Subject: LTO-6 data tape cartridge

We sell backup media to data centres and need our own LTO-6 data tape cartridge: a case with one reel of tape, pushed into a drive by hand or by a library robot. The drive draws the tape onto its own reel and later winds it back. We plan 2,000,000 a year.

We supply the tape: 846 m long, 12.65 mm wide, 6.1 micrometres thick, 112 g, run at up to 1 N. Slots take a case of 105.4 x 102.0 x 21.5 mm, within 0.3 mm. Total mass may reach 240 g. Notches, locating holes and the lowered corner follow ECMA-319.

The drive's chuck enters from below, 1 mm left of centre. Its 60 V teeth lie between 30 and 37.5 mm diameter and mesh 1.4 mm deep, round a magnet that needs a 29 mm magnetic face. It lifts the reel 0.7 mm. The upright leader pin, near the front right corner, is 18.9 mm long with 3 mm ends and 1.6 mm necks. The threader can pull it with 5 N. A finger at that corner travels 19 mm rearward and can push 3 N.

Outside the drive the tape must stay tight, clean and captive, even when knocked. Users set write protection with a fingernail, at 10 N or less; the drive senses it from below. A 13.56 MHz memory tag must read from the rear and from below at 20 mm. The rear face takes a 79 x 17 mm label. Expect 10 to 45 °C, 260 complete fills and ten years of storage.

Without tape, we want to pay no more than $1.50 assembled. Our plant moulds plastics and stamps strip. Its toolroom needs half a degree of draft on any hard plastic face drawn more than 10 mm out of a mould, and its line cannot adjust parts by hand.

# The design

**Fitting 846 m into the slot**

I start with the pack, because it fills nearly the whole case. The tape's edge area is 846,000 x 0.0061 = 5,161 mm². On a 44 mm hub the pack radius is √(22² + 5,161/π) = 46.1 mm, so it is 92.2 mm across. Flanges of 96.8 mm stand 2.3 mm beyond it. A 50 mm hub would be stiffer, but its pack grows to 95.2 mm and leaves only 0.8 mm of flange. The hub can't shrink much either: the drive's teeth reach 37.5 mm, and they need a rim and a bearing face outside them.

The height is as tight. The lifted tape must run level with the middle of the leader pin, 10.75 mm above the underside, so the reel rests 0.7 mm lower. The flanges are 12.9 mm apart at the drum, 0.25 mm more than the tape, and open to 13.4 mm toward their rounded rims so that the edges don't scrape. Lifted, the reel clears the lower shell's collar by 0.7 mm and the ring above it by 0.5 mm.

For the case I compare aluminium with polycarbonate. Two 1.5 mm faces and 1.3 mm walls come to about 42 cm³. In aluminium that is about 114 g; with 112 g of tape, only 14 g of the 240 g remains for the reel and everything else. It would also screen the memory tag. Polycarbonate takes about 51 g and lets the tag's field through. Both shells are moulded, with a side slide for the label recess and the write-protect window.

**Holding the reel with only a chuck to release it**

The tape must stay tight in transit, yet the drive offers only its chuck. A pawl at the flange's rim would need a second actuator. I put the brake inside the drum: a disc with 120 face teeth, pressed into matching teeth on the hub's floor. Four keys on the disc stand in a guide of the upper shell, so the disc can rise but not turn. With 120 teeth the reel finds a mesh within 3 degrees, at most 2.4 mm of tape at the full pack. Sixty teeth would double that.

The magnetic face fills the centre of the hub, so the release goes outside it. Three legs stand in the ring of drive teeth, where I leave out three of the 60. The chuck pushes them up 1.4 mm, and a central pad lifts the brake. The brake's teeth engage by about 0.4 mm, which leaves 1.0 mm if the disc stays level. It doesn't: with 0.1 mm of play at the keys it can lean 1.5 degrees, which costs 18 x tan 1.5° = 0.5 mm at the teeth. That tilt sets the close guide play.

The reel spring is 1 mm stainless wire, 28 mm outside, with three active coils. Its rate is 70,000 x 1⁴ / (8 x 27³ x 3) = 0.15 N/mm; pressed from 32 to 12.2 mm it gives 2.9 N, about twice the reel's weight. I keep it that soft because it also pushes the case apart. It seats the hub on a collar round the drive opening, which keeps dust out. The brake is acetal, the release PTFE-filled acetal. The release turns with the reel against a standing brake, so its pad runs on a 0.3 mm stainless plate that also carries heat away.

The wound tape squeezes the drum. I choose PBT with 30% glass for the hub: at about 9.5 GPa the 2.6 mm wall shrinks 22² / (9,500 x 2.6) = 0.02 mm in radius per MPa of pack pressure, about a quarter of what plain polycarbonate would. The drum must be straight for the tape, but a 12.9 mm face needs draft if it is drawn axially, so two side jaws form it. Two loose flanges would add a piece and a joint. The cost aim settles that: the lower flange is moulded with the hub, and only the upper one, in polycarbonate, is staked on. The two plastics don't weld together. Staking also holds the magnetic 430 stainless plate, with its heads flush in countersinks.

**The corner where the tape leaves**

A hinged door would swing out into the slot's wall, and the drive's finger moves straight. I use an acetal door, 1.3 mm thick, that slides 19 mm rearward in grooves beside the reel. A 0.25 mm wire coil on a 39 mm stem shuts it. The coil is long so that the travel adds little force: at 0.053 N/mm it gives 0.6 N shut and 1.6 N open.

The leader pin is turned from 303 stainless. The tape wraps its 1.6 mm barrel, held there by an elastomer liner and a crimped 304 clip. Two identical 301 spring clips, one in each shell, hold its ends behind humps 2.3 mm apart. One die serves both. A pad on the shut door stands 0.3 mm from the pin, so a knock can't carry it past the humps.

Four 2 x 12 mm screws from below join the shells. A fifth boss at the front right would stand in the tape's way, since the full pack's tape runs along the front wall to the pin. I weld 26.5 mm of the seam there instead. Round the rest, a 0.5 mm tongue laps a rebate against dust.

**What the user and the readers touch**

The write-protect slider is red acetal, seen through a window left of the label. It moves 4 mm over a fixed tooth, and its peg closes or frees the sensing hole below. The tag must read from two directions at right angles, so it leans at 45 degrees in the right rear corner. A flat tag would favour the reader below and an upright one the reader behind. A 2.0 µH coil with a 68 pF chip resonates at 1/(2π√LC), about 13.6 MHz.

**Building it**

The customer supplies the tape; the screws and tag chip are bought. Plates and clips are stamped, springs coiled and the label die-cut. The plates and upper flange are staked first, then the tape is wound and clipped to its pin. A pin spring goes into each shell. The lower shell receives slider, tag, reel with pin, release, brake and reel spring, then the door with its spring on the stem. The upper shell closes over them, with lead-ins at its guide and at the lower shell's sockets. Screws, weld and label finish it. Nothing is adjusted.

**Check against the request**

- Volume: not shown yet. Moulding, stamping, coiling and bar turning all suit 2,000,000 a year, but cavities and cycle times have to be worked out, and coiling and turning placed outside the plant.
- Tape: length met, with 2.3 mm of flange beyond the pack. Pack pressure draws the rims together by an estimated 0.11 to 0.17 mm per MPa; to be tested, as is the clip's hold at 1 N.
- Envelope: 105.4 x 102.0 x 21.5 mm as drawn. I estimate that the reel spring would bulge flat faces by 0.23 mm in all when new and about 0.3 mm after ten years. That is the whole tolerance, with nothing left for moulding scatter, and a swollen case can jam in a slot, so both faces are moulded 0.1 mm hollow over a 74 mm circle at the middle, and the grip ribs end level with the hollow. The thinner faces bend up to (1.5 / 1.4)³ = 1.23 times as far, so the aged bulge adds 0.3 x 1.23 - 0.2 = 0.17 mm and leaves 0.13 mm for scatter; to be tested.
- Mass: met; the design figure is 200 g, and my highest estimate is 216 g, against 240 g.
- ECMA-319 features, chuck, magnetic face and leader pin: chuck teeth, magnetic face and pin are drawn to the given sizes. Notches, locating holes and the lowered corner are estimates, to be checked against the standard; all to be tested in drives and libraries.
- Finger: 19 mm met; 1.6 N at full opening before friction, against 3 N.
- Pin pull: about 0.7 N by beam estimate, against 5 N; to be tested.
- Tight, clean and captive: brake, collar, lapped seam, door and pad serve it, but a knock can lift the reel off its collar, as the spring gives only twice its weight. Whether the brake stays meshed has to be worked out; if not, the spring must be stiffer and the bulge summed again. Knock and dust tests remain.
- Write protection: about 5 N before friction, against 10 N; to be tested. A friction coefficient of 0.2 at tooth and wall makes it about 9 N, so the detent leaf must be thinner if friction proves higher.
- Tag: coil and chip are calculated for the frequency but not drawn; tuning and the 20 mm range are to be tested.
- Label: met, in an 80 x 18 mm recess.
- 10 to 45 °C, 260 fills and ten years: to be tested, and the weakest point. With a plain acetal release I estimate 0.26 mm of pad wear and 0.1 mm of bending under the spring, which would leave the leaning brake about 0.15 mm of tooth clearance, and hardly any when hot. Moulding scatter can use that up, and a dragging brake sheds dust beside the tape, so the release is moulded in PTFE-filled acetal, which wears less but costs more; its wear and the clearance left at 45 °C have to be tested. Before that, the worst case has to be summed; if it closes the gap, the guide needs less than 0.1 mm of play.
- Draft: met except on the flange beside the jaws. Faces drawn axially over 10 mm lean at least 0.6 degrees, against 0.5. The flange leans arctan(0.25 / 26.4) = 0.54 degrees along its radius, but each jaw draws in one direction only, so its draft falls to nothing toward the jaws' meeting lines. It needs four jaws instead of two and 0.33 mm of flare, which keep 0.5 degrees throughout. The jaws' meeting lines are polished out in the mould, as they would mark the tape.
- No hand adjustment: met by the assembly order.
- Price: not costed; quotes have to be set against $1.50 before release. The one-piece hub and flange, staked joints, shared pin spring and four screws serve it.

design.py (build123d, millimetres) builds the pieces and their assembly, and ends with product, the parts list, where each made piece names the folder of its shop programs. Its other words: bodies: what moves as one, the first standing still; joins: how the copies of a body hold; joints: a tree, each at 0 in the pose drawn; after: joints that move first; holds_by: the pair that keeps a setting, or hand, or load; flexible: thin and springy; stops: copies that meet at the end of a range; couples: gears, screws, belts and cables; followers: pushed along until they touch; springs: their two ends; order: each copy with the way it comes from, and how far; show: about six seconds of the product at work; set: formed after fitting; comes_out: pulls right out; bends: pressed aside as the other moves; in_place: wound, tied or threaded where it sits; limbs: a latch, tab or flap that bends as part of its piece; yearly: how many are made in a year; spec: the ratings, loads, sizes and flows of such a product; tools: tool points with their payload. Part 1 of 2:

FILE: design.py
"""LTO-6 data tape cartridge. The label faces -y, the cartridge enters the drive toward +y."""
from math import acos, atan2, cos, degrees, hypot, pi, radians, sin, sqrt, tan

from build123d import *


# Case: the overall size of ECMA-319, for the drive and the magazine slot
WIDTH, LENGTH, HEIGHT, SEAM = 105.4, 102, 21.5, 10.2
WALL, FLOOR, RIB, SKIN, DRAFT, PLAY = 1.3, 1.5, 1.2, 1.1, 0.6, 0.2
CORNER_R, EDGE_R, SEAM_BREAK, INSIDE_R, ROOT_R = 1.5, 0.7, 0.15, 0.5, 0.3
SIDE, END, MID, CEILING = WIDTH / 2, LENGTH / 2, HEIGHT / 2, HEIGHT - FLOOR
IN_X, IN_Y = SIDE - WALL, END - WALL
KEY_X, KEY_Y, KEY_R, LEDGE = -36.2, 7, 300, 16  # the lowered corner keys the cartridge
NOTCHES, NOTCH_H = [(-37.2, -31.7, 4.5), (-22, -17.2, 3.5)], 8.3  # for the gripper: from y, to y, depth
LOADER_NOTCH = (41, 46, 3.5)  # left side only
DATUM_X, DATUM_Y, DATUM_D, DATUM_SLOT, DATUM_H = 44.5, 35.5, 3.5, 1.5, 2.7
STACK_X, STACK_W, STACK_L, STACK_DEPTH = 25.2, 7, 4, 1
BELL, BELL_DEPTH = [(0, -26), (10.5, -27.2), (21.5, -31), (30, -35.8), (37.5, -41.2), (44, -44.7), (53, -47)], 0.3
GRIP_RIBS, GRIP_Y, GRIP_PITCH, GRIP_W = [17, 33, 42, 49, 56, 61, 66, 73, 81], -30.5, 2.1, 1
FLUTES, FLUTE_Y, FLUTE_Z, FLUTE_W, FLUTE_DEPTH = 6, -48, 11.7, 1.1, 0.4
ARROW_Y, ARROW_L, ARROW_W, ARROW_DEPTH, DART_Y, DART_L, DART_W = 38, 8.5, 16.5, 0.5, 41, 2.4, 3.4
DIMPLE_D, DIMPLE_DEPTH, GATE_D, GATE_SUNK = 4.2, 0.4, 2, 0.15
HOLLOW_D, HOLLOW_DEPTH = 74, 0.1  # in both faces, for the bulge under the reel spring
LABEL_X, LABEL_W, LABEL_H, LABEL_R, LABEL_T, LABEL_RIM, LABEL_DEPTH = 4.6, 79, 17, 1.5, 0.15, 0.5, 0.25  # LTO label

# Inside of the case
REEL_X, WELL_R, WELL_FLOOR, OPENING_D, LOWER_GATE_X = -1, 49.4, 1.9, 42, 25
WELL_WALLS = [(-22, -25), (20, -25), (-22, 30)]  # where the ribs of each curved wall stand
SCREWS = [(-41.5, -37), (41.5, -37), (-32.5, 45), (45.8, 25)]
SCREW_D, SCREW_L, SCREW_TIP, HEAD_D, HEAD_H, HEAD_Z = 2, 12, 1.6, 3.8, 1.66, 5.5
BOSS_D, BOSS_H, SINK_D, CLEAR_D, SOCKET_D, SPIGOT_D, PILOT_D = 6.7, 9, 4.3, 2.3, 4.25, 4.4, 1.8
GUIDE_R, GUIDE_Z, GUIDE_PLAY, STOP_RING_R, RING_T, LEAD_IN = 8, 10.5, 0.1, 23.5, 1.1, 0.3

# Lap of the seam, and its weld ahead of the leader pin
LAP_T, LAP_H, LAP_PLAY, LAP_END = 0.5, 0.9, 0.05, 0.15
WELD_X, WELD_CHEEK, WELD_RIDGE_W = (22, 48.5), 0.8, 0.4

# Reel, heights in the case as it rests on the collar of the opening
HUB_D, HUB_WALL, FLANGE_D, FLANGE_T, FLANGE_BORE_R = 44, 2.6, 96.8, 1.4, 18.6
FLANGE_GAP, FLARE, LIP_R = 12.9, 0.25, 0.5  # the gap at the drum; each flange opens by the flare to its rounded lip
TIPS, REEL_PLAY, LIFT, LIFT_MAX = 0.2, 0.5, 0.7, 1.2
DRIVE_TEETH, DRIVE_R, DRIVE_H, DRIVE_TIP = 60, (15, 18.75), 1.7, 0.15
LOCK_TEETH, LOCK_R, LOCK_H, LOCK_TIP, LOCK_Z, ARC_TEETH = 120, (16, 18), 0.7, 0.18, 5.9, 22
TOOTH_FILL = 0.95  # a tooth's share of the pitch at its root
PLATE_D, PLATE_T, PLATE_Z, PLATE_BORE, STUD_D, STUD_R, STUD_SINK = 29, 0.76, 1.9, 6, 2, 9, 3
STUB_D, STUB_FLAT_D = 2.5, 5  # the sprue's stub, as moulded and pressed flat in the plate's bore
BETWEEN_LEGS, SPIGOT_R, SPIGOT_H = (60, 180, 300), 19.8, 1.5
RIM_STUDS, RIM_STUD_R, RIM_STUD_D, RIM_HEAD = 4, 20.9, 1.5, (2.6, 0.5)
TAPE_W, TAPE_T, TAPE_LENGTH = 12.65, 0.0061, 846000
PACK_R = sqrt((HUB_D / 2) ** 2 + TAPE_T * TAPE_LENGTH / pi)
DECK, TAPE_Z = MID - LIFT - FLANGE_GAP / 2, MID - LIFT - TAPE_W / 2  # lifted, the tape runs level with the leader pin
SEAT_Z, DRUM_TOP, GEAR_Z = DECK - FLANGE_T, DECK + FLANGE_GAP, TIPS + TOOTH_FILL * DRIVE_H - DRIVE_TIP
RIM_R, BORE_R = OPENING_D / 2 - REEL_PLAY, HUB_D / 2 - HUB_WALL
MESH = DRIVE_H - 2 * DRIVE_TIP  # how far the chuck's teeth enter, and push the release

# Brake, release and reel spring
RELEASE_T, LEG_R, LEG_W, THRUST_D = 1.8, (15.4, 18.2), 2.6, 4.5
BRAKE_D, BRAKE_T, BRAKE_Z, BRAKE_MAX = 36.4, 1.3, LOCK_Z + (2 * TOOTH_FILL - 1) * LOCK_H, MESH + LIFT_MAX
KEY_AT, KEY_W, KEY_CORNER, KEY_LEAD = 8.5, 4.6, 1, 0.5
PIVOT_D, PIVOT_T, PIVOT_STUDS, PIVOT_STUD_D, PIVOT_HEAD = 13, 0.3, [(-4.2, 0), (4.2, 0)], 1.5, (2.4, 0.3)
COIL_D, COIL_WIRE, COIL_TURNS, COIL_FREE = 28, 1, 3, 32
COIL_Z = BRAKE_Z + BRAKE_T

PIN_X, PIN_Y, PIN_L, PIN_D, BARREL_D = 46.7, 44.3, 18.9, 3, 1.6
PIN_END, PIN_NECK, PIN_COLLAR, PIN_BREAK, PIN_PULL = 1.6, 1.1, 0.3, 0.3, 30
FILM, LINER_T, LINER_SQUEEZE, LINER_WRAP, CLIP_T, CLIP_L, CLIP_WRAP = 0.04, 0.6, 0.1, 300, 0.2, 12.6, 330
CLIP_R = BARREL_D / 2 + LINER_T - LINER_SQUEEZE
LEAF_T, LEAF_R, LEAF_HALF, LEAF_H, LEAF_BASE = 0.2, 0.8, 2.4, 2.1, (-11.5, -5)
ARM_W, ARM_DROP, ARM_JOG = 1, 0.6, (-4.5, -2.5)  # the arms step down to the pin's end flange and leave its neck free
HUMP_GAP, HUMP_R, HUMP_ANGLE, HUMP_TIP = 2.3, 1.2, 45, 0.4
POSTS, POST_D, POST_HEAD, BACKSTOP_H = (-9.8, -6.7), 1.5, (2.4, 0.5), 2.6
BAY_HALF, THROAT_HALF, BAY_RAMP = 3.3, 2.1, 0.5
HUMP_X = sqrt((PIN_D / 2 + HUMP_R + LEAF_T) ** 2 - (HUMP_GAP / 2 + HUMP_R + LEAF_T) ** 2)
HUMP_SLOPE = (LEAF_HALF - HUMP_GAP / 2 - (LEAF_R + HUMP_R + LEAF_T) * (1 - cos(radians(HUMP_ANGLE)))) / sin(radians(HUMP_ANGLE))
KNEE_X = HUMP_X - (LEAF_R + HUMP_R + LEAF_T) * sin(radians(HUMP_ANGLE)) - HUMP_SLOPE * cos(radians(HUMP_ANGLE))

# Door
DOOR_X, DOOR_T, DOOR_L, DOOR_TRAVEL, DOORWAY_Y = 49.7, 1.3, 26.7, 19, 25.7
RAIL_H, JAMB_H, LIP_T, LIP_H, RELIEF_Y, RELIEF_H, RELIEF_DEPTH = 2.4, 3.5, 1.5, 1.5, 39.5, 2.8, 0.3
PAD_L, PAD_W, PAD_GAP, PAD_RAMP = 6, 2.4, 0.3, 30  # keeps the leader pin in its seat
DOOR_Y, DOOR_H, GROOVE_X = IN_Y - DOOR_L, HEIGHT - 2 * (SKIN + PLAY), DOOR_X + DOOR_T + PLAY

# Door spring, on a stem of the door that slides in a fork of the lower shell
DOOR_COIL_D, DOOR_WIRE, DOOR_TURNS, DOOR_FREE, DOOR_FITTED = 2.6, 0.25, 50, 47, 36
STEM_D, STEM_L, STEM_ROOT, FORK_SLOT = 1.7, 39, 2.5, 2
FORK_Y, FORK_X, FORK_TOP = DOOR_Y - DOOR_FITTED, DOOR_X - FORK_SLOT / 2 - RIB, MID + DOOR_COIL_D / 2

# Write-protect slider and its window
WINDOW_X, WINDOW_Z, WINDOW_STEP, THUMB_W, NAIL_ROOM, STROKE = (-47.1, -39.2), (5, 15.5), (-40.8, 13.3), 1, 1.1, 4
SLIDER_X, SLIDER_Y, SLIDER_L, SLIDER_T, SLIDER_TOP = -50.8, -49.55, 20.5, 1.4, 19.1  # left end, outer face
PEG_X, PEG_Y, PEG_D, PEG_H = -41.5, -47, 3.6, 4.7  # shuts the sensing hole below
DETENT_Y, DETENT_L, DETENT_T, DETENT_TOP, ROOT_W = -45, 14.7, 1.25, 16, 1.6  # detent leaf behind the plate
NOSE_H, NOSE_FLANK, NOSE_R, TOOTH_H, RAMP = 1.9, 50, 0.2, 1.9, 37
THUMB_Z, TRACK_Y = WINDOW_Z[0] + 2 * PLAY, SLIDER_Y + SLIDER_T + PLAY / 2
NOSE_X, NOSE_Y = SLIDER_X + ROOT_W + DETENT_L, DETENT_Y + DETENT_T + NOSE_H

# Memory tag, read from the rear and from below
TAG_X, TAG_Y, TAG_L, TAG_W, TAG_T, TAG_TILT, TAG_RIBS = 39, -46, 19, 10, 0.8, 45, (-7, 7)
TAG_AT = Pos(TAG_X, TAG_Y, FLOOR + TAG_W / 2 * sin(radians(TAG_TILT))) * Rot(X=-TAG_TILT)

ADD, CUT = Mode.ADD, Mode.SUBTRACT
UP, DOWN = (Align.CENTER, Align.CENTER, Align.MIN), (Align.CENTER, Align.CENTER, Align.MAX)


def area(x0, x1, y0, y1, mode=ADD):
    with Locations(((x0 + x1) / 2, (y0 + y1) / 2)):
        Rectangle(abs(x1 - x0), abs(y1 - y0), mode=mode)


def drafted(sketch, z0, z1, mode=ADD, taper=DRAFT):
    """Extrudes a sketch from z0 up or down to z1, narrowing by the draft."""
    base = Plane((0, 0, z0), z_dir=(0, 0, z1 - z0))
    prisms = [Solid.extrude(Pos(Z=z0) * face, (0, 0, z1 - z0)) for face in sketch.faces()]
    add([p.draft(p.faces() - p.faces().filter_by(Plane.XY), base, taper) if taper else p for p in prisms], mode=mode)


def block(x0, x1, y0, y1, z0, z1, mode=ADD, taper=DRAFT):
    with BuildSketch() as plan:
        area(x0, x1, y0, y1)
    drafted(plan.sketch, z0, z1, mode, taper)


def rounds(places, d, z0, z1, mode=ADD, taper=DRAFT, long=0):
    """Bosses or holes; drawn out along x if long."""
    with BuildSketch() as plan:
        with Locations(*places):
            SlotCenterToCenter(long, d) if long else Circle(d / 2)
    drafted(plan.sketch, z0, z1, mode, taper)


def studs(places, d, z0, z1, head, staked):
    """Studs through a plate from z0 to z1: with their heads, or as moulded, of the same volume."""
    across, high = head[0], head[1] if z1 > z0 else -head[1]
    rounds(places, d, z0, z1 if staked else z1 + high * (across / d) ** 2, taper=0)
    if staked:
        rounds(places, across, z1, z1 + high, taper=0)


def flush_studs(places, d, z0, z1, sink_d, staked):
    """The same, with heads that fill countersinks."""
    deep = (sink_d - d) / 2 * (1 if z1 > z0 else -1)
    rounds(places, d, z0, z1 if staked else z1 + deep * (sink_d - d) * (sink_d + 2 * d) / (3 * d**2), taper=0)
    if staked:
        rounds(places, sink_d, z1, z1 - deep, taper=45)


def face_teeth(count, radii, height, tip, z, way, steps):
    """Radial V teeth with rounded crests, which stand up or down from z at the given steps of the pitch."""
    with BuildPart() as tooth:
        for r in radii:
            with BuildSketch(Plane.YZ.offset(r)) as section:
                half = TOOTH_FILL * r * tan(pi / count)
                Polygon((-way * half, 0), (way * half, 0), (0, way * TOOTH_FILL * height), align=None)
                fillet(section.vertices().sort_by(Axis.X)[1], tip)
        loft(ruled=True)
    with Locations(*[Pos(Z=z) * Rot(Z=360 / count * k) for k in steps]):
        add(tooth.part)


def lap(inside, outside):
    """Plan of a band round the seam, measured from the wall's inner face."""
    with BuildSketch() as band:
        for grow, mode in ((outside, ADD), (inside, CUT)):
            RectangleRounded(2 * (IN_X + grow), 2 * (IN_Y + grow), INSIDE_R + grow, mode=mode)
    return band.sketch


def key_corner(grow):
    """Plan of the lowered corner, grown into the case."""
    with BuildSketch() as plan:
        with BuildLine():
            arc = RadiusArc((KEY_X, END), (-SIDE, KEY_Y), -KEY_R, mode=Mode.PRIVATE)
            a, b = arc @ 0 - (arc % 0) * 5, arc @ 1 + (arc % 1) * 15
            shift = Vector(grow / cos(atan2(SIDE + KEY_X, END - KEY_Y)), 0)
            ThreePointArc(a + shift, arc @ 0.5 + shift, b + shift)
            Polyline(b + shift, (-SIDE - 10, b.Y), (-SIDE - 10, a.Y), a + shift)
        make_face()
    return plan.sketch


def doorway(depth, mode=CUT):
    """The tape's opening, the way for the drive's finger to the door's lip, and the leader pin's bay with its funnel."""
    block(DOOR_X - PLAY, SIDE + 1, DOORWAY_Y, IN_Y + 0.1, depth + LAP_H, RAIL_H, mode)
    block(GROOVE_X, SIDE + 1, IN_Y - 1, END + 1, depth + LAP_H, JAMB_H, mode)
    block(PIN_X + LEAF_BASE[0] - PLAY, GROOVE_X, PIN_Y - BAY_HALF, PIN_Y + BAY_HALF, SKIN, JAMB_H, mode, 0)
    with BuildPart() as funnel:
        for x, half, z in ((GROOVE_X, THROAT_HALF, SKIN), (SIDE, BAY_HALF, SKIN - BAY_RAMP)):
            with BuildSketch(Plane.YZ.offset(x)):
                area(PIN_Y - half, PIN_Y + half, z, JAMB_H)
        loft(ruled=True)
    add(funnel.part, mode=mode)


def tray(depth, staked, upper=False):
    """What both shells share, with the floor at z = 0 and the rim at depth."""
    with BuildPart() as half:
        with BuildSketch() as plan:
            RectangleRounded(WIDTH, LENGTH, CORNER_R)
        drafted(plan.sketch, depth - SEAM_BREAK, 0)
        drafted(plan.sketch, depth - SEAM_BREAK, depth, taper=45)
        fillet(half.faces().sort_by(Axis.Z)[0].edges(), EDGE_R)
        if upper:
            drafted(key_corner(0), 0, HEIGHT - LEDGE, CUT)
            drafted(key_corner(EDGE_R / 2), 0, EDGE_R, CUT, 45)

        # The outer face is hollow at the middle, where the reel spring bulges it
        rounds([(REEL_X, 0)], HOLLOW_D, 0, HOLLOW_DEPTH, CUT, 0)

        # Reel well and corner rooms; the lower shell's floor is thicker where it carries the reel
        with BuildSketch() as rooms:
            Rectangle(2 * IN_X, 2 * IN_Y)
            for x, y in WELL_WALLS:
                sx, sy = x / abs(x), y / abs(y)
                for inset, mode in ((0, CUT), (RIB, ADD)):
                    with BuildSketch(mode=mode):
                        area(x + sx * inset, sx * IN_X, y + sy * inset, sy * IN_Y)
                        with Locations((REEL_X, 0)):
                            Circle(WELL_R + inset, mode=CUT)
            fillet(rooms.vertices(), INSIDE_R)
        with BuildPart(mode=CUT) as hollow:
            for room in rooms.faces():
                drafted(room, depth, WELL_FLOOR if room.is_inside((REEL_X, 0)) and not upper else FLOOR)
            fillet(hollow.edges().filter_by_position(Axis.Z, 0, WELL_FLOOR + ROOT_R), ROOT_R)
            if upper:
                drafted(key_corner(WALL), 0, HEIGHT - LEDGE + FLOOR, CUT)
        block(DOOR_X - DOOR_COIL_D / 2, DOOR_X + DOOR_COIL_D / 2, FORK_Y - DOOR_TRAVEL, FORK_Y, MID - DOOR_COIL_D / 2, HEIGHT, CUT, 0)  # way of the door's stem

        # The lower shell's tongue laps the upper's rebate, which a cheek closes to a groove at the weld
        block(*WELD_X, IN_Y - WELD_CHEEK, IN_Y + PLAY, FLOOR, depth)
        if upper:
            drafted(lap(-LAP_PLAY, LAP_T + LAP_PLAY), depth, depth - LAP_H - LAP_END, CUT, 0)
        else:
            drafted(lap(0, LAP_T), depth, depth + LAP_H, taper=0)

        # The slider's nose climbs this tooth over half the stroke and runs down it over the other
        peak = (NOSE_X + STROKE / 2, NOSE_Y - STROKE / 2 * tan(radians(RAMP)) - NOSE_R / 2)
        with BuildSketch() as tooth:
            with Locations(peak):
                run = TOOTH_H / tan(radians(RAMP))
                flank = [(run, TOOTH_H), (run, TOOTH_H + RIB / 2), (RIB / 2, TOOTH_H + RIB / 2), (RIB / 2, TOOTH_H + 2 * RIB)]
                Polygon((0, 0), *flank, *[(-x, y) for x, y in flank[::-1]], align=None)
        drafted(tooth.sketch, FLOOR, depth)

        # Door groove between its rails, whose rear end stops the open door
        stop = DOOR_Y - DOOR_TRAVEL
        block(DOOR_X - PLAY - RIB, IN_X, stop - RIB, IN_Y + PLAY, FLOOR, RAIL_H + PLAY, taper=0)
        block(DOOR_X - PLAY, GROOVE_X, stop, IN_Y, SKIN, JAMB_H, CUT, 0)
        doorway(depth)

        # Backstop of the leader pin, and the posts of its spring
        with BuildSketch() as seat:
            area(PIN_X - PIN_D, PIN_X - PIN_D / 4, PIN_Y - PIN_D / 2, PIN_Y + PIN_D / 2)
            with Locations((PIN_X + 0.1, PIN_Y)):
                Circle(PIN_D / 2 + 0.1, mode=CUT)
        drafted(seat.sketch, SKIN, BACKSTOP_H, taper=0)
        studs([(PIN_X + x, PIN_Y) for x in POSTS], POST_D, SKIN, SKIN + LEAF_T, POST_HEAD, staked)
    return half.part


def rear_face(mode=CUT):
    """The label's recess and the slider's window, which cross the seam."""
    with BuildSketch(Plane.XZ.offset(END)) as recess:
        with Locations((LABEL_X, MID)):
            RectangleRounded(LABEL_W + 2 * LABEL_RIM, LABEL_H + 2 * LABEL_RIM, LABEL_R + LABEL_RIM)
    extrude(recess.sketch, -LABEL_DEPTH, mode=mode)
    with BuildSketch(Plane.XZ.offset(END)) as window:
        area(*WINDOW_X, *WINDOW_Z)
        area(WINDOW_STEP[0], WINDOW_X[1], WINDOW_STEP[1], WINDOW_Z[1], CUT)
    extrude(window.sketch, -WALL - PLAY, mode=mode)

def make_lower_shell(fitted=True):
    """Fitted: its posts are staked, and the ridge on its tongue has melted into the upper shell's groove."""
    with BuildPart() as shell:
        add(tray(SEAM, fitted))
        if fitted:
            block(*WELD_X, IN_Y, IN_Y + LAP_T, SEAM + LAP_H, SEAM + LAP_H + LAP_END, taper=0)
        else:
            with BuildSketch(Plane.YZ.offset(WELD_X[0])), Locations((IN_Y + LAP_T / 2, SEAM + LAP_H)):
                Polygon((-WELD_RIDGE_W / 2, 0), (WELD_RIDGE_W / 2, 0), (0, 2 * LAP_T * LAP_END / WELD_RIDGE_W), align=None)
            extrude(amount=WELD_X[1] - WELD_X[0])

        # Opening for the drive's chuck, whose collar carries and centres the reel, and the dimple round the gate
        rounds([(REEL_X, 0)], OPENING_D + 2 * RIB, FLOOR, SEAT_Z, taper=0)
        rounds([(REEL_X, 0)], OPENING_D, 0, SEAT_Z, CUT, 0)
        rounds([(LOWER_GATE_X, 0)], DIMPLE_D, 0, DIMPLE_DEPTH, CUT, 45)
        rounds([(LOWER_GATE_X, 0)], GATE_D, DIMPLE_DEPTH, GATE_SUNK, taper=0)

        # Fork that takes the door spring's thrust before the case is shut
        block(FORK_X, IN_X + LAP_T, FORK_Y - RIB, FORK_Y, FLOOR, FORK_TOP)
        with BuildSketch(Plane.XZ.offset(-FORK_Y)), Locations((DOOR_X, FORK_TOP)):
            SlotCenterToCenter(DOOR_COIL_D + PLAY, FORK_SLOT, rotation=90)
        extrude(amount=RIB, mode=CUT)

        # Gripper notches, walled off from the reel
        for side, (y0, y1, deep) in [*((s, n) for s in (-1, 1) for n in NOTCHES), (-1, LOADER_NOTCH)]:
            block(side * (SIDE - deep - RIB), side * (SIDE - WALL / 2), y0 - RIB, y1 + RIB, FLOOR, NOTCH_H + RIB)
            block(side * (SIDE - deep), side * (SIDE + 1), y0, y1, 0, NOTCH_H, CUT)

        # One round and one long locating hole
        for side, long in ((-1, 0), (1, DATUM_SLOT)):
            place = [(REEL_X + side * DATUM_X, DATUM_Y)]
            rounds(place, DATUM_D + 2 * RIB, FLOOR, DATUM_H + RIB, long=long)
            rounds(place, DATUM_D, 0, DATUM_H, CUT, long=long)

        # Screw bosses, whose sockets locate the upper shell
        rounds(SCREWS, BOSS_D, FLOOR, BOSS_H)
        rounds(SCREWS, SINK_D, 0, HEAD_Z, CUT)
        rounds(SCREWS, CLEAR_D, HEAD_Z, BOSS_H, CUT, 0)
        rounds(SCREWS, SOCKET_D, BOSS_H, HEAD_Z + FLOOR, CUT)
        rounds(SCREWS, SOCKET_D + 2 * LEAD_IN, BOSS_H, BOSS_H - 2 * LEAD_IN, CUT, 45)

        # Slider's track and sensing slot
        for x0, x1 in ((-IN_X - PLAY, PEG_X - PEG_D), (PEG_X + STROKE + PEG_D, SLIDER_X + SLIDER_L + STROKE)):
            block(x0, x1, TRACK_Y, TRACK_Y + RIB, FLOOR, PEG_H)
        rounds([(PEG_X + STROKE / 2, PEG_Y)], PEG_D + 2 * PLAY, 0, FLOOR, CUT, 0, STROKE - 2 * PLAY)

        # Cradle of the memory tag: two ramps, two end walls and a toe
        with BuildPart():
            for x in TAG_RIBS:
                block(TAG_X + x - RIB / 2, TAG_X + x + RIB / 2, -IN_Y - PLAY, TAG_Y + TAG_W / 4, FLOOR, SEAM)
            with Locations(TAG_AT):
                Box(TAG_L, 2 * TAG_W, TAG_W, align=UP, mode=CUT)
        for side in (-1, 1):
            x = TAG_X + side * (TAG_L / 2 + PLAY)
            block(x, x + side * RIB, -IN_Y - PLAY, TAG_Y + RIB, FLOOR, NOTCH_H)
        toe = (TAG_AT * Pos(0, TAG_W / 2, TAG_T)).position.Y
        block(TAG_X - TAG_L / 4, TAG_X + TAG_L / 4, toe, toe + RIB, FLOOR, FLOOR + RIB, taper=0)
        rear_face()
    return shell.part

def make_upper_shell(staked=True):
    with BuildPart() as shell:
        add(tray(HEIGHT - SEAM, staked, upper=True).mirror(Plane.XY.offset(MID)))

        # Bell-shaped grip field with its ribs, and flutes in both sides
        with BuildSketch() as field:
            with BuildLine():
                bell = Spline(*[(-x, y) for x, y in BELL[:0:-1]], *BELL)
                Polyline(bell @ 1, (BELL[-1][0], -END - 1), (-BELL[-1][0], -END - 1), bell @ 0)
            make_face()
        drafted(field.sketch, HEIGHT - BELL_DEPTH, HEIGHT, CUT, 0)
        for k, length in enumerate(GRIP_RIBS):
            rounds([(0, GRIP_Y - k * GRIP_PITCH)], GRIP_W, HEIGHT - BELL_DEPTH, HEIGHT - HOLLOW_DEPTH, taper=0, long=length - GRIP_W)
        with BuildSketch() as flutes:
            with Locations((0, FLUTE_Y + (FLUTES - 1) * GRIP_PITCH / 2)), GridLocations(WIDTH, GRIP_PITCH, 2, FLUTES):
                Rectangle(2 * FLUTE_DEPTH, FLUTE_W)
        drafted(flutes.sketch, HEIGHT, FLUTE_Z, CUT)

        # Stacking recesses, each over a pad that keeps the wall
        for x in (REEL_X - STACK_X, REEL_X + STACK_X):
            for end in (-1, 1):
                block(x - STACK_W / 2 - RIB, x + STACK_W / 2 + RIB, end * (END - STACK_L - RIB), end * (IN_Y + PLAY), CEILING, HEIGHT - STACK_DEPTH - RIB, taper=0)
                block(x - STACK_W / 2, x + STACK_W / 2, end * (END - STACK_L), end * (END + 1), HEIGHT, HEIGHT - STACK_DEPTH, CUT, 0)

        # Insertion arrow, which deepens toward its point, and the dimple round the gate
        with BuildSketch(Plane((0, ARROW_Y, HEIGHT), (1, 0, 0), (0, ARROW_DEPTH, ARROW_L))) as arrow:
            Polygon((-ARROW_W / 2, 0), (ARROW_W / 2, 0), (0, ARROW_L), align=None)
        extrude(arrow.sketch, 2 * ARROW_DEPTH, dir=(0, 0, 1), mode=CUT)
        with BuildSketch(Plane.XY.offset(HEIGHT)) as dart:
            Polygon((-DART_W / 2, DART_Y), (DART_W / 2, DART_Y), (0, DART_Y + DART_L), align=None)
        extrude(dart.sketch, -ARROW_DEPTH)
        rounds([(REEL_X, 0)], DIMPLE_D, HEIGHT, HEIGHT - DIMPLE_DEPTH, CUT, 45)
        rounds([(REEL_X, 0)], GATE_D, HEIGHT - DIMPLE_DEPTH, HEIGHT - GATE_SUNK, taper=0)

        # Four-lobed guide, with a flared mouth; its even play keeps the lifted brake level
        for grow, z0, z1, mode, taper in ((RIB, CEILING, GUIDE_Z, ADD, DRAFT), (0, GUIDE_Z, CEILING, CUT, DRAFT), (LEAD_IN, GUIDE_Z, GUIDE_Z + 2 * LEAD_IN, CUT, 45)):
            with BuildSketch() as guide:
                with Locations((REEL_X, 0)):
                    Circle(GUIDE_R + grow)
                    for turn in (0, 90):
                        RectangleRounded(2 * (KEY_AT + GUIDE_PLAY + grow) + KEY_W, KEY_W + 2 * (GUIDE_PLAY + grow), KEY_CORNER + GUIDE_PLAY + grow, rotation=turn)
            drafted(guide.sketch, z0, z1, mode, taper)

        # Three rings seat the reel spring, pilot the upper flange's bore and limit the reel's lift
        flange_top, pilot_r = DRUM_TOP + FLANGE_T, FLANGE_BORE_R - REEL_PLAY - RING_T
        with BuildSketch(Plane.XZ.shift_origin((REEL_X, 0, 0))) as rings:
            for r, z in ((COIL_D / 2 + PLAY, CEILING - RIB), (pilot_r, flange_top - 3 * LEAD_IN), (STOP_RING_R, flange_top + LIFT_MAX)):
                area(r, r + RING_T, z, CEILING)
            chamfer(rings.vertices().group_by(Axis.Y)[0].sort_by(Axis.X)[-1], LEAD_IN)
        revolve(rings.sketch.faces(), Axis((REEL_X, 0, 0), (0, 0, 1)))

        # Room for the lower shell's fork, and the rib that closes it over the door's stem
        block(FORK_X, IN_X + LAP_T + LAP_PLAY, FORK_Y - RIB - PLAY, FORK_Y + PLAY, SEAM, FORK_TOP + LAP_END, CUT, 0)
        block(FORK_X, IN_X + PLAY, FORK_Y - RIB, FORK_Y, CEILING, FORK_TOP + LAP_END)

        # Screw bosses
        rounds(SCREWS, SPIGOT_D, CEILING, HEAD_Z + FLOOR)
        rounds(SCREWS, PILOT_D, HEAD_Z + FLOOR, CEILING - 0.5, CUT)

        # Slider's track, whose roof holds the plate down over its whole length
        for y, z in ((-IN_Y - PLAY, SLIDER_TOP + PLAY), (TRACK_Y, DETENT_TOP + 2 * PLAY)):
            block(-IN_X - PLAY, SLIDER_X + SLIDER_L + STROKE, y, TRACK_Y + RIB, CEILING, z)

        # Two fingers hold the memory tag on its ramps; they leave the wall above the lower shell's tongue
        with BuildPart():
            for x in TAG_RIBS:
                for y, z in ((-IN_Y - PLAY, SEAM + LAP_H + LAP_END), (-IN_Y + 1, FLOOR)):
                    block(TAG_X + x - WALL / 2, TAG_X + x + WALL / 2, y, TAG_Y, CEILING, z)
            with Locations(TAG_AT * Pos(Z=TAG_T + 0.3)):
                Box(TAG_L, 2 * TAG_W, TAG_W, align=DOWN, mode=CUT)
        rear_face()
    return shell.part


def on_circle(r, angles):
    return [(r * cos(radians(a)), r * sin(radians(a))) for a in angles]


def stud_places():
    return on_circle(STUD_R, BETWEEN_LEGS)


def rim_places():
    return on_circle(RIM_STUD_R, range(0, 360, 360 // RIM_STUDS))


def leg_plan(grow):
    with BuildSketch() as plan:
        with PolarLocations(sum(LEG_R) / 2, 3):
            RectangleRounded(LEG_R[1] - LEG_R[0] + 2 * grow, LEG_W + 2 * grow, INSIDE_R + grow)
    return plan.sketch


def flange_section(z, way):
    """Half the section of a flange from the drum outward; its back lies at z, and its face to the tape is up or down from there."""
    with BuildSketch() as section:
        corners = [(HUB_D / 2, z), (FLANGE_D / 2, z), (FLANGE_D / 2, z + way * (FLANGE_T - FLARE)), (HUB_D / 2, z + way * FLANGE_T)]
        Polygon(*corners[::way], align=None)
        fillet(section.vertices().sort_by_distance(corners[2])[0], LIP_R)
    return section.sketch


def make_hub(staked=True):
    step = DRUM_TOP - SPIGOT_H - PLAY
    lean = (step - DECK) * tan(radians(2 * DRAFT))  # in the bore only: the tape needs a straight drum
    with BuildPart() as hub:
        with BuildSketch(Plane.XZ):
            Polygon((0, PLATE_Z), (PLATE_D / 2 + PLAY, PLATE_Z), (PLATE_D / 2 + PLAY, GEAR_Z), (RIM_R - SKIN, GEAR_Z), (RIM_R - SKIN, TIPS),
                    (RIM_R - PLAY, TIPS), (RIM_R, TIPS + PLAY), (RIM_R, SEAT_Z), (HUB_D / 2, SEAT_Z), (HUB_D / 2, DRUM_TOP),
                    (SPIGOT_R + 0.05, DRUM_TOP), (SPIGOT_R + 0.05, step), (BORE_R, step), (BORE_R - lean, DECK), (0, DECK), align=None)
            add(flange_section(SEAT_Z, 1))
        revolve(axis=Axis.Z)
        face_teeth(DRIVE_TEETH, DRIVE_R, DRIVE_H, DRIVE_TIP, GEAR_Z, -1, [k for k in range(DRIVE_TEETH) if k % (DRIVE_TEETH // 3)])
        drafted(leg_plan(PLAY), 0, DECK, CUT)

        # Three toothed arcs for the brake, between the release's legs
        pitch = 360 / LOCK_TEETH
        with BuildSketch(mode=Mode.PRIVATE) as arcs:
            for middle in BETWEEN_LEGS:
                Polygon((0, 0), *[Vector(HUB_D, 0).rotate(Axis.Z, middle + side * pitch * (ARC_TEETH + 1) / 2) for side in (-1, 1)], align=None)
            Circle(LOCK_R[1] + 0.1, mode=Mode.INTERSECT)
            Circle(LOCK_R[0] - 0.1, mode=CUT)
        drafted(arcs.sketch, DECK, LOCK_Z, taper=2 * DRAFT)
        face_teeth(LOCK_TEETH, LOCK_R, LOCK_H, LOCK_TIP, LOCK_Z, 1, [m / pitch + k - (ARC_TEETH - 1) / 2 for m in BETWEEN_LEGS for k in range(ARC_TEETH)])

        # Nothing stands out of the reel plate's face: the studs' heads fill its countersinks, and the stub lies in its bore
        flush_studs(stud_places(), STUD_D, PLATE_Z, PLATE_Z - PLATE_T, STUD_SINK, staked)
        stub = STUB_FLAT_D if staked else STUB_D
        rounds([(0, 0)], stub, PLATE_Z, PLATE_Z - (PLATE_Z - TIPS) * (STUB_D / stub) ** 2, taper=0)

        studs(rim_places(), RIM_STUD_D, DRUM_TOP, DRUM_TOP + FLANGE_T, RIM_HEAD, staked)
    return hub.part


def make_upper_flange():
    with BuildPart() as flange:
        with BuildSketch(Plane.XZ):
            area(FLANGE_BORE_R, HUB_D / 2, 0, FLANGE_T)
            area(FLANGE_BORE_R, SPIGOT_R, -SPIGOT_H, 0)
            add(flange_section(FLANGE_T, -1))
        revolve(axis=Axis.Z)
        with Locations(*rim_places()):
            Hole(RIM_STUD_D / 2 + 0.05)
    return flange.part


def make_reel_plate():
    """Its face to the drive's magnet lies at z = 0."""
    with BuildPart() as plate:
        Cylinder(PLATE_D / 2, PLATE_T, align=UP)
        Hole(PLATE_BORE / 2)
        with Locations(*[Pos(x, y) * Rot(X=180) for x, y in stud_places()]):
            CounterSinkHole(STUD_D / 2 + 0.05, STUD_SINK / 2, counter_sink_angle=90)
    return plate.part


def make_release():
    with BuildPart() as release:
        with BuildSketch():
            Polygon(*[Vector(LEG_R[1], y).rotate(Axis.Z, a) for a in (0, 120, 240) for y in (-LEG_W / 2 - PLAY, LEG_W / 2 + PLAY)], align=None)
        extrude(amount=RELEASE_T)
        with BuildSketch(Plane.XZ):  # the arms' ends run clear under the brake's teeth
            area(LOCK_R[0] - 1, BORE_R, RIB, RELEASE_T)
        revolve(axis=Axis.Z, mode=CUT)
        drafted(leg_plan(0), 0, TIPS - DECK)
        rounds([(0, 0)], THRUST_D, RELEASE_T, BRAKE_Z - PIVOT_T - DECK)  # the thrust pad that turns on the pivot plate
    return release.part


def make_brake(staked=True):
    top = CEILING - BRAKE_MAX - BRAKE_Z
    with BuildPart() as brake:
        Cylinder(BRAKE_D / 2, BRAKE_T, align=UP)
        face_teeth(LOCK_TEETH, LOCK_R, LOCK_H, LOCK_TIP, 0, -1, range(LOCK_TEETH))
        with BuildSketch(Plane.XY.offset(BRAKE_T)):  # rim of the spring's seat
            Circle(COIL_D / 2 + PLAY + RIB)
            Circle(COIL_D / 2 + PLAY, mode=CUT)
        extrude(amount=RIB)
        for w, r, z0, z1, mode in ((KEY_W, KEY_CORNER, BRAKE_T, top, ADD), (KEY_W - 2 * RIB, INSIDE_R, 0, top - RIB, CUT)):
            with BuildSketch() as keys:
                with PolarLocations(KEY_AT, 4):
                    RectangleRounded(w, w, r)
            drafted(keys.sketch, z0, z1, mode)
        chamfer(brake.edges().group_by(Axis.Z)[-1], KEY_LEAD)  # leads the keys into the guide
        studs(PIVOT_STUDS, PIVOT_STUD_D, 0, -PIVOT_T, PIVOT_HEAD, staked)
    return brake.part


def make_pivot_plate():
    """Steel under the brake carries off the heat of the release's thrust pad."""
    with BuildPart() as plate:
        Cylinder(PIVOT_D / 2, PIVOT_T, align=DOWN)
        with Locations(*PIVOT_STUDS):
            Hole(PIVOT_STUD_D / 2 + 0.05)
    return plate.part


def coil(outer, wire, length):
    # The room that a spring's coils take
    with BuildPart() as spring:
        Cylinder(outer / 2, length, align=UP)
        Hole(outer / 2 - wire)
    return spring.part


def make_reel_spring():
    return coil(COIL_D, COIL_WIRE, CEILING - COIL_Z)


def make_tape():
    """The full pack, as its length and thickness make it."""
    with BuildPart() as pack:
        Cylinder(PACK_R, TAPE_W, align=UP)
        Hole(HUB_D / 2)
    return pack.part


def make_tape_end():
    # The run from the pack to the pin and its turn round the barrel: thicker than the film
    far = hypot(PIN_X - REEL_X, PIN_Y)
    run = sqrt(far**2 - (PACK_R + FILM / 2) ** 2)
    heading = degrees(atan2(PIN_Y, PIN_X - REEL_X) + acos((PACK_R + FILM / 2) / far)) + 90
    with BuildPart() as tape:
        with BuildSketch(Plane.XZ.rotated((0, 0, heading))):
            edge = [(0, 0), (PIN_D / 2, 0), (run, -LIFT)]
            Polygon(*[(u, z - TAPE_W / 2) for u, z in edge], *[(u, z + TAPE_W / 2) for u, z in edge[::-1]], align=None)
        extrude(amount=FILM / 2, both=True)
        Cylinder(BARREL_D / 2 + FILM, TAPE_W)
        Hole(BARREL_D / 2)
    return tape.part


def make_leader_pin():
    with BuildPart() as pin:
        Cylinder(PIN_D / 2, PIN_L)
        chamfer(pin.edges().filter_by(GeomType.CIRCLE), PIN_BREAK)
        neck = PIN_L / 2 - PIN_END
        barrel = neck - PIN_NECK - PIN_COLLAR
        with BuildSketch(Plane.XZ):
            for z0, z1 in ((-neck, PIN_NECK - neck), (-barrel, barrel), (neck - PIN_NECK, neck)):
                area(BARREL_D / 2, PIN_D, z0, z1)
        revolve(axis=Axis.Z, mode=CUT)
    return pin.part


def slit_tube(r, wall, wrap):
    with BuildPart() as tube:
        with BuildSketch(Plane.XZ.rotated((0, 0, -wrap / 2))):
            area(r, r + wall, -CLIP_L / 2, CLIP_L / 2)
        revolve(axis=Axis.Z, revolution_arc=wrap)
    return tube.part


def make_clip_liner():
    return slit_tube(BARREL_D / 2, LINER_T, LINER_WRAP)


def make_tape_clip(crimped=True):
    """Crimped shut over the liner; a U as it leaves the die."""
    if crimped:
        return slit_tube(CLIP_R, CLIP_T, CLIP_WRAP)
    leg = radians(CLIP_WRAP - 180) * (CLIP_R + CLIP_T / 2) / 2
    with BuildPart() as clip:
        add(slit_tube(CLIP_R, CLIP_T, 180))
        with Locations((-leg / 2, 0)), GridLocations(0, 2 * CLIP_R + CLIP_T, 1, 2):
            Box(leg, CLIP_T, CLIP_L)
    return clip.part

def make_pin_spring():
    """A channel whose two sides run on as arms and close behind the pin, which stands at the origin."""
    with BuildPart() as spring:
        with BuildSketch(Plane.YZ.offset(LEAF_BASE[0])) as channel:
            for inset, mode in ((0, ADD), (LEAF_T, CUT)):
                with Locations((0, 2 * LEAF_H)):
                    RectangleRounded(2 * (LEAF_HALF + LEAF_T - inset), 4 * LEAF_H - 2 * inset, LEAF_R + LEAF_T - inset, mode=mode)
            area(-2 * LEAF_HALF, 2 * LEAF_HALF, 0, LEAF_H, Mode.INTERSECT)
        extrude(amount=LEAF_BASE[1] - LEAF_BASE[0])
        with BuildPart():
            with BuildSketch():
                with BuildLine():
                    arm = Line((LEAF_BASE[1], LEAF_HALF + LEAF_T / 2), (KNEE_X, LEAF_HALF + LEAF_T / 2))
                    knee = JernArc(arm @ 1, arm % 1, LEAF_R + LEAF_T / 2, -HUMP_ANGLE)
                    slope = PolarLine(knee @ 1, HUMP_SLOPE, -HUMP_ANGLE)
                    hump = JernArc(slope @ 1, slope % 1, HUMP_R + LEAF_T / 2, 2 * HUMP_ANGLE)
                    PolarLine(hump @ 1, HUMP_TIP, HUMP_ANGLE)
                trace(line_width=LEAF_T)
                mirror(about=Plane.XZ)
            extrude(amount=LEAF_H, dir=(0, 0, 1))
            with BuildSketch(Plane.XZ):
                edge = [(LEAF_BASE[1], LEAF_H), (ARM_JOG[0], LEAF_H), (ARM_JOG[1], LEAF_H - ARM_DROP), (PIN_D, LEAF_H - ARM_DROP)]
                Polygon(*[(x, z - ARM_W) for x, z in edge], *edge[::-1], align=None)
            extrude(amount=BAY_HALF, both=True, mode=Mode.INTERSECT)
        with Locations(*[(x, 0) for x in POSTS]):
            Hole(POST_D / 2 + 0.05)
    return spring.part


def make_door():
    """Its origin lies on the inner face, at the middle of the rear edge."""
    inner, pad = MID - JAMB_H, DOOR_X - PIN_X - PIN_D / 2 - PAD_GAP
    with BuildPart() as door:
        block(0, DOOR_T, 0, DOOR_L, -DOOR_H / 2, DOOR_H / 2, taper=0)
        chamfer(door.edges().filter_by(Axis.Y) + door.edges().filter_by(Axis.Z).group_by(Axis.Y)[-1], LEAD_IN)  # finds the grooves
        block(DOOR_T / 2, DOOR_T + LIP_H, DOOR_L - LIP_T, DOOR_L, -inner, inner, taper=0)
        for side in (-1, 1):
            block(DOOR_T - RELIEF_DEPTH, DOOR_T, DOORWAY_Y - DOOR_Y, RELIEF_Y - DOOR_Y, side * (DOOR_H / 2 - RELIEF_H), side * DOOR_H / 2, CUT, 0)

        # Ramped pad before the leader pin, and the spring's stem with its shoulder and point
        with BuildSketch(Plane((0, PIN_Y - DOOR_Y, 0), (0, 1, 0), (0, 0, 1))):
            Trapezoid(PAD_L, pad, PAD_RAMP, align=(Align.CENTER, Align.MIN))
        extrude(amount=PAD_W / 2, both=True)
        with BuildSketch():
            Polygon((0, -STEM_L), (STEM_D / 2 - LEAD_IN, -STEM_L), (STEM_D / 2, 2 * LEAD_IN - STEM_L), (STEM_D / 2, 0),
                    (DOOR_COIL_D / 2 - 0.05, 0), (DOOR_COIL_D / 2 - 0.05, STEM_ROOT), (0, STEM_ROOT), align=None)
        revolve(axis=Axis.Y)
    return door.part


def make_door_spring():
    return coil(DOOR_COIL_D, DOOR_WIRE, DOOR_FITTED)

def make_slider():
    """In the case's coordinates, writing enabled. It is drafted both ways from the lower end of its thumb rib."""
    thumb, nose_half = WINDOW_X[0] + NAIL_ROOM, NOSE_H / tan(radians(NOSE_FLANK))
    with BuildPart() as slider:
        for z in (FLOOR, SLIDER_TOP):
            block(SLIDER_X, SLIDER_X + SLIDER_L, SLIDER_Y, SLIDER_Y + SLIDER_T, THUMB_Z, z)
        chamfer(slider.edges().group_by(Axis.Z)[0] + slider.edges().group_by(Axis.Z)[-1], LEAD_IN)
        block(thumb, thumb + THUMB_W, -END + 0.1, SLIDER_Y + PLAY, THUMB_Z, WINDOW_Z[1] - 2 * PLAY)

        # The peg, and beside it the gap that clears the sensing hole once the tape is protected
        block(PEG_X - STROKE - PEG_D / 2, PEG_X, SLIDER_Y, SLIDER_Y + SLIDER_T, FLOOR, PEG_H - PLAY, CUT, 0)
        rounds([(PEG_X, PEG_Y)], PEG_D, PEG_H, PLAY)

        # Detent leaf with its nose
        with BuildSketch() as leaf:
            area(SLIDER_X, SLIDER_X + ROOT_W, SLIDER_Y + PLAY, DETENT_Y)
            area(SLIDER_X, NOSE_X + nose_half, DETENT_Y, DETENT_Y + DETENT_T)
            Polygon((NOSE_X - nose_half, NOSE_Y - NOSE_H), (NOSE_X + nose_half, NOSE_Y - NOSE_H), (NOSE_X, NOSE_Y), align=None)
            fillet(leaf.vertices().sort_by(Axis.Y)[-1], NOSE_R)
            fillet(leaf.vertices().sort_by_distance((SLIDER_X + ROOT_W, DETENT_Y))[0], INSIDE_R)
        drafted(leaf.sketch, THUMB_Z, DETENT_TOP)
    return slider.part


def make_memory_tag():
    with BuildPart() as tag:
        Box(TAG_L, TAG_W, TAG_T, align=UP)
    return tag.part


def make_label():
    with BuildPart() as label:
        with BuildSketch():
            RectangleRounded(LABEL_W, LABEL_H, LABEL_R)
        extrude(amount=LABEL_T)
    return label.part


def make_screw():
    with BuildPart() as screw:
        Cylinder(HEAD_D / 2, HEAD_H, align=UP)
        chamfer(screw.edges().sort_by(Axis.Z)[-1], 0.6)
        Cylinder(SCREW_D / 2, SCREW_L - SCREW_TIP, align=DOWN)
        with Locations((0, 0, -SCREW_L)):
            Cone(0.2, SCREW_D / 2, SCREW_TIP, align=UP)
    return screw.part


if __name__ == "__main__":
    pin_spring, screw, pin_at = make_pin_spring(), make_screw(), Pos(PIN_X, PIN_Y, MID)
    assembly = Compound(children=[
        Location() * make_lower_shell(),  # Lower shell-1
        Location() * make_upper_shell(),  # Upper shell-1
        Pos(REEL_X, 0, 0) * make_hub(),  # Hub-1
        Pos(REEL_X, 0, DRUM_TOP) * make_upper_flange(),  # Upper flange-1
        Pos(REEL_X, 0, PLATE_Z - PLATE_T) * make_reel_plate(),  # Reel plate-1
        Pos(REEL_X, 0, TAPE_Z) * make_tape(),  # Tape-1
        Pos(REEL_X, 0, DECK) * make_release(),  # Brake release-1
        Pos(REEL_X, 0, BRAKE_Z) * make_brake(),  # Brake-1
        Pos(REEL_X, 0, BRAKE_Z) * make_pivot_plate(),  # Pivot plate-1
        Pos(REEL_X, 0, COIL_Z) * make_reel_spring(),  # Reel spring-1
        pin_at * make_leader_pin(),  # Leader pin-1
        pin_at * make_tape_end(),  # Tape end-1
        pin_at * make_clip_liner(),  # Clip liner-1
        pin_at * make_tape_clip(),  # Tape clip-1
        Pos(PIN_X, PIN_Y, SKIN) * pin_spring,  # Pin spring-1
        Pos(PIN_X, PIN_Y, HEIGHT - SKIN) * Rot(X=180) * pin_spring,  # Pin spring-2
        Pos(DOOR_X, DOOR_Y, MID) * make_door(),  # Door-1
        Pos(DOOR_X, DOOR_Y, MID) * Rot(X=90) * make_door_spring(),  # Door spring-1
        Location() * make_slider(),  # Slider-1
        TAG_AT * make_memory_tag(),  # Memory tag-1
        Pos(LABEL_X, LABEL_DEPTH - END, MID) * Rot(X=90) * make_label(),  # Label-1
        *[Pos(x, y, HEAD_Z) * Rot(X=180) * screw for x, y in SCREWS],  # Screw
    ])

PURPLE, TAPE = "#a8429f plastic", "LTO-6 magnetic tape 12.65 mm x 846 m, servo-written"
X, Y, Z, BELOW = [1, 0, 0], [0, 1, 0], [0, 0, 1], [0, 0, -1]
FREE = {"release": MESH, "reel.slide": LIFT}  # the drive's chuck has come home
ARMS = [(f"{level} {name} arm", copy, flip, side) for level, copy, flip in (("lower", "Pin spring-1", 1), ("upper", "Pin spring-2", -1)) for name, side in (("front", 1), ("rear", -1))]

product = {
    "name": "LTO-6 data tape cartridge",
    "yearly": 2000000,
    "pieces": {
        "Lower shell": {"folder": "lower_shell", "material": "PC", "finish": PURPLE, "set": True},
        "Upper shell": {"folder": "upper_shell", "material": "PC", "finish": PURPLE, "set": True},
        "Hub": {"folder": "hub", "material": "PBT-GF30", "finish": "light grey plastic", "set": True},
        "Upper flange": {"folder": "upper_flange", "material": "PC", "finish": "clear"},
        "Reel plate": {"folder": "reel_plate", "material": "stainless steel 430", "finish": "stainless steel"},
        "Brake release": {"folder": "brake_release", "material": "acetal (POM), PTFE-filled", "finish": "black plastic"},
        "Brake": {"folder": "brake", "material": "acetal (POM)", "finish": "white plastic", "set": True},
        "Pivot plate": {"folder": "pivot_plate", "material": "stainless steel 304", "finish": "stainless steel"},
        "Reel spring": {"folder": "reel_spring", "material": "stainless steel 304", "finish": "stainless steel"},  # spring-hard wire
        "Tape": {"bought": TAPE, "material": "PET", "finish": "#2b2622 plastic", "grams": 112},
        "Tape end": {"bought": TAPE, "material": "PET", "finish": "#2b2622 plastic", "grams": 0.01, "flexible": True},
        "Leader pin": {"folder": "leader_pin", "material": "stainless steel 303", "finish": "stainless steel"},
        "Clip liner": {"folder": "clip_liner", "material": "TPE", "finish": "black rubber"},
        "Tape clip": {"folder": "tape_clip", "material": "stainless steel 304", "finish": "stainless steel", "set": True},
        "Pin spring": {"folder": "pin_spring", "material": "stainless spring steel 301", "finish": "stainless steel", "flexible": True},
        "Door": {"folder": "door", "material": "acetal (POM)", "finish": "#9c55a5 plastic"},
        "Door spring": {"folder": "door_spring", "material": "stainless steel 304", "finish": "stainless steel"},  # spring-hard wire
        "Slider": {"folder": "slider", "material": "acetal (POM)", "finish": "#a81c18 plastic"},
        "Memory tag": {"folder": "memory_tag", "material": "FR4"},  # has no leads: the reader's field feeds its coil
        "Label": {"folder": "label", "material": "PET", "finish": "white plastic"},
        "Screw": {"bought": f"TAPPING {SCREW_D}x{SCREW_L}"},
    },
    "bodies": {
        "case": ["Lower shell-1"],
        "reel": ["Hub-1", "Upper flange-1", "Reel plate-1", "Tape-1"],
        "release": ["Brake release-1"],
        "brake": ["Brake-1", "Pivot plate-1"],
        "leader": ["Leader pin-1", "Tape end-1", "Clip liner-1", "Tape clip-1"],
        "door": ["Door-1"],
        "slider": ["Slider-1"],
    },
    "joins": [
        ["Hub-1", "Reel plate-1", "stake"],
        ["Brake-1", "Pivot plate-1", "stake"],
        ["Hub-1", "Upper flange-1", "stake"],
        ["Upper shell-1", "Lower shell-1", "weld"],  # ultrasonic, along the front wall ahead of the leader pin
        ["Tape-1", "Hub-1", "linked"],
        ["Tape end-1", "Leader pin-1", "linked"],  # one turn round the barrel, squeezed there by liner and clip
        ["Tape clip-1", "Clip liner-1", "crimp"],
        ["Lower shell-1", "Pin spring-1", "stake"],
        ["Upper shell-1", "Pin spring-2", "stake"],
        ["Label-1", "Lower shell-1", "glue"],
        ["Label-1", "Upper shell-1", "glue"],
    ],
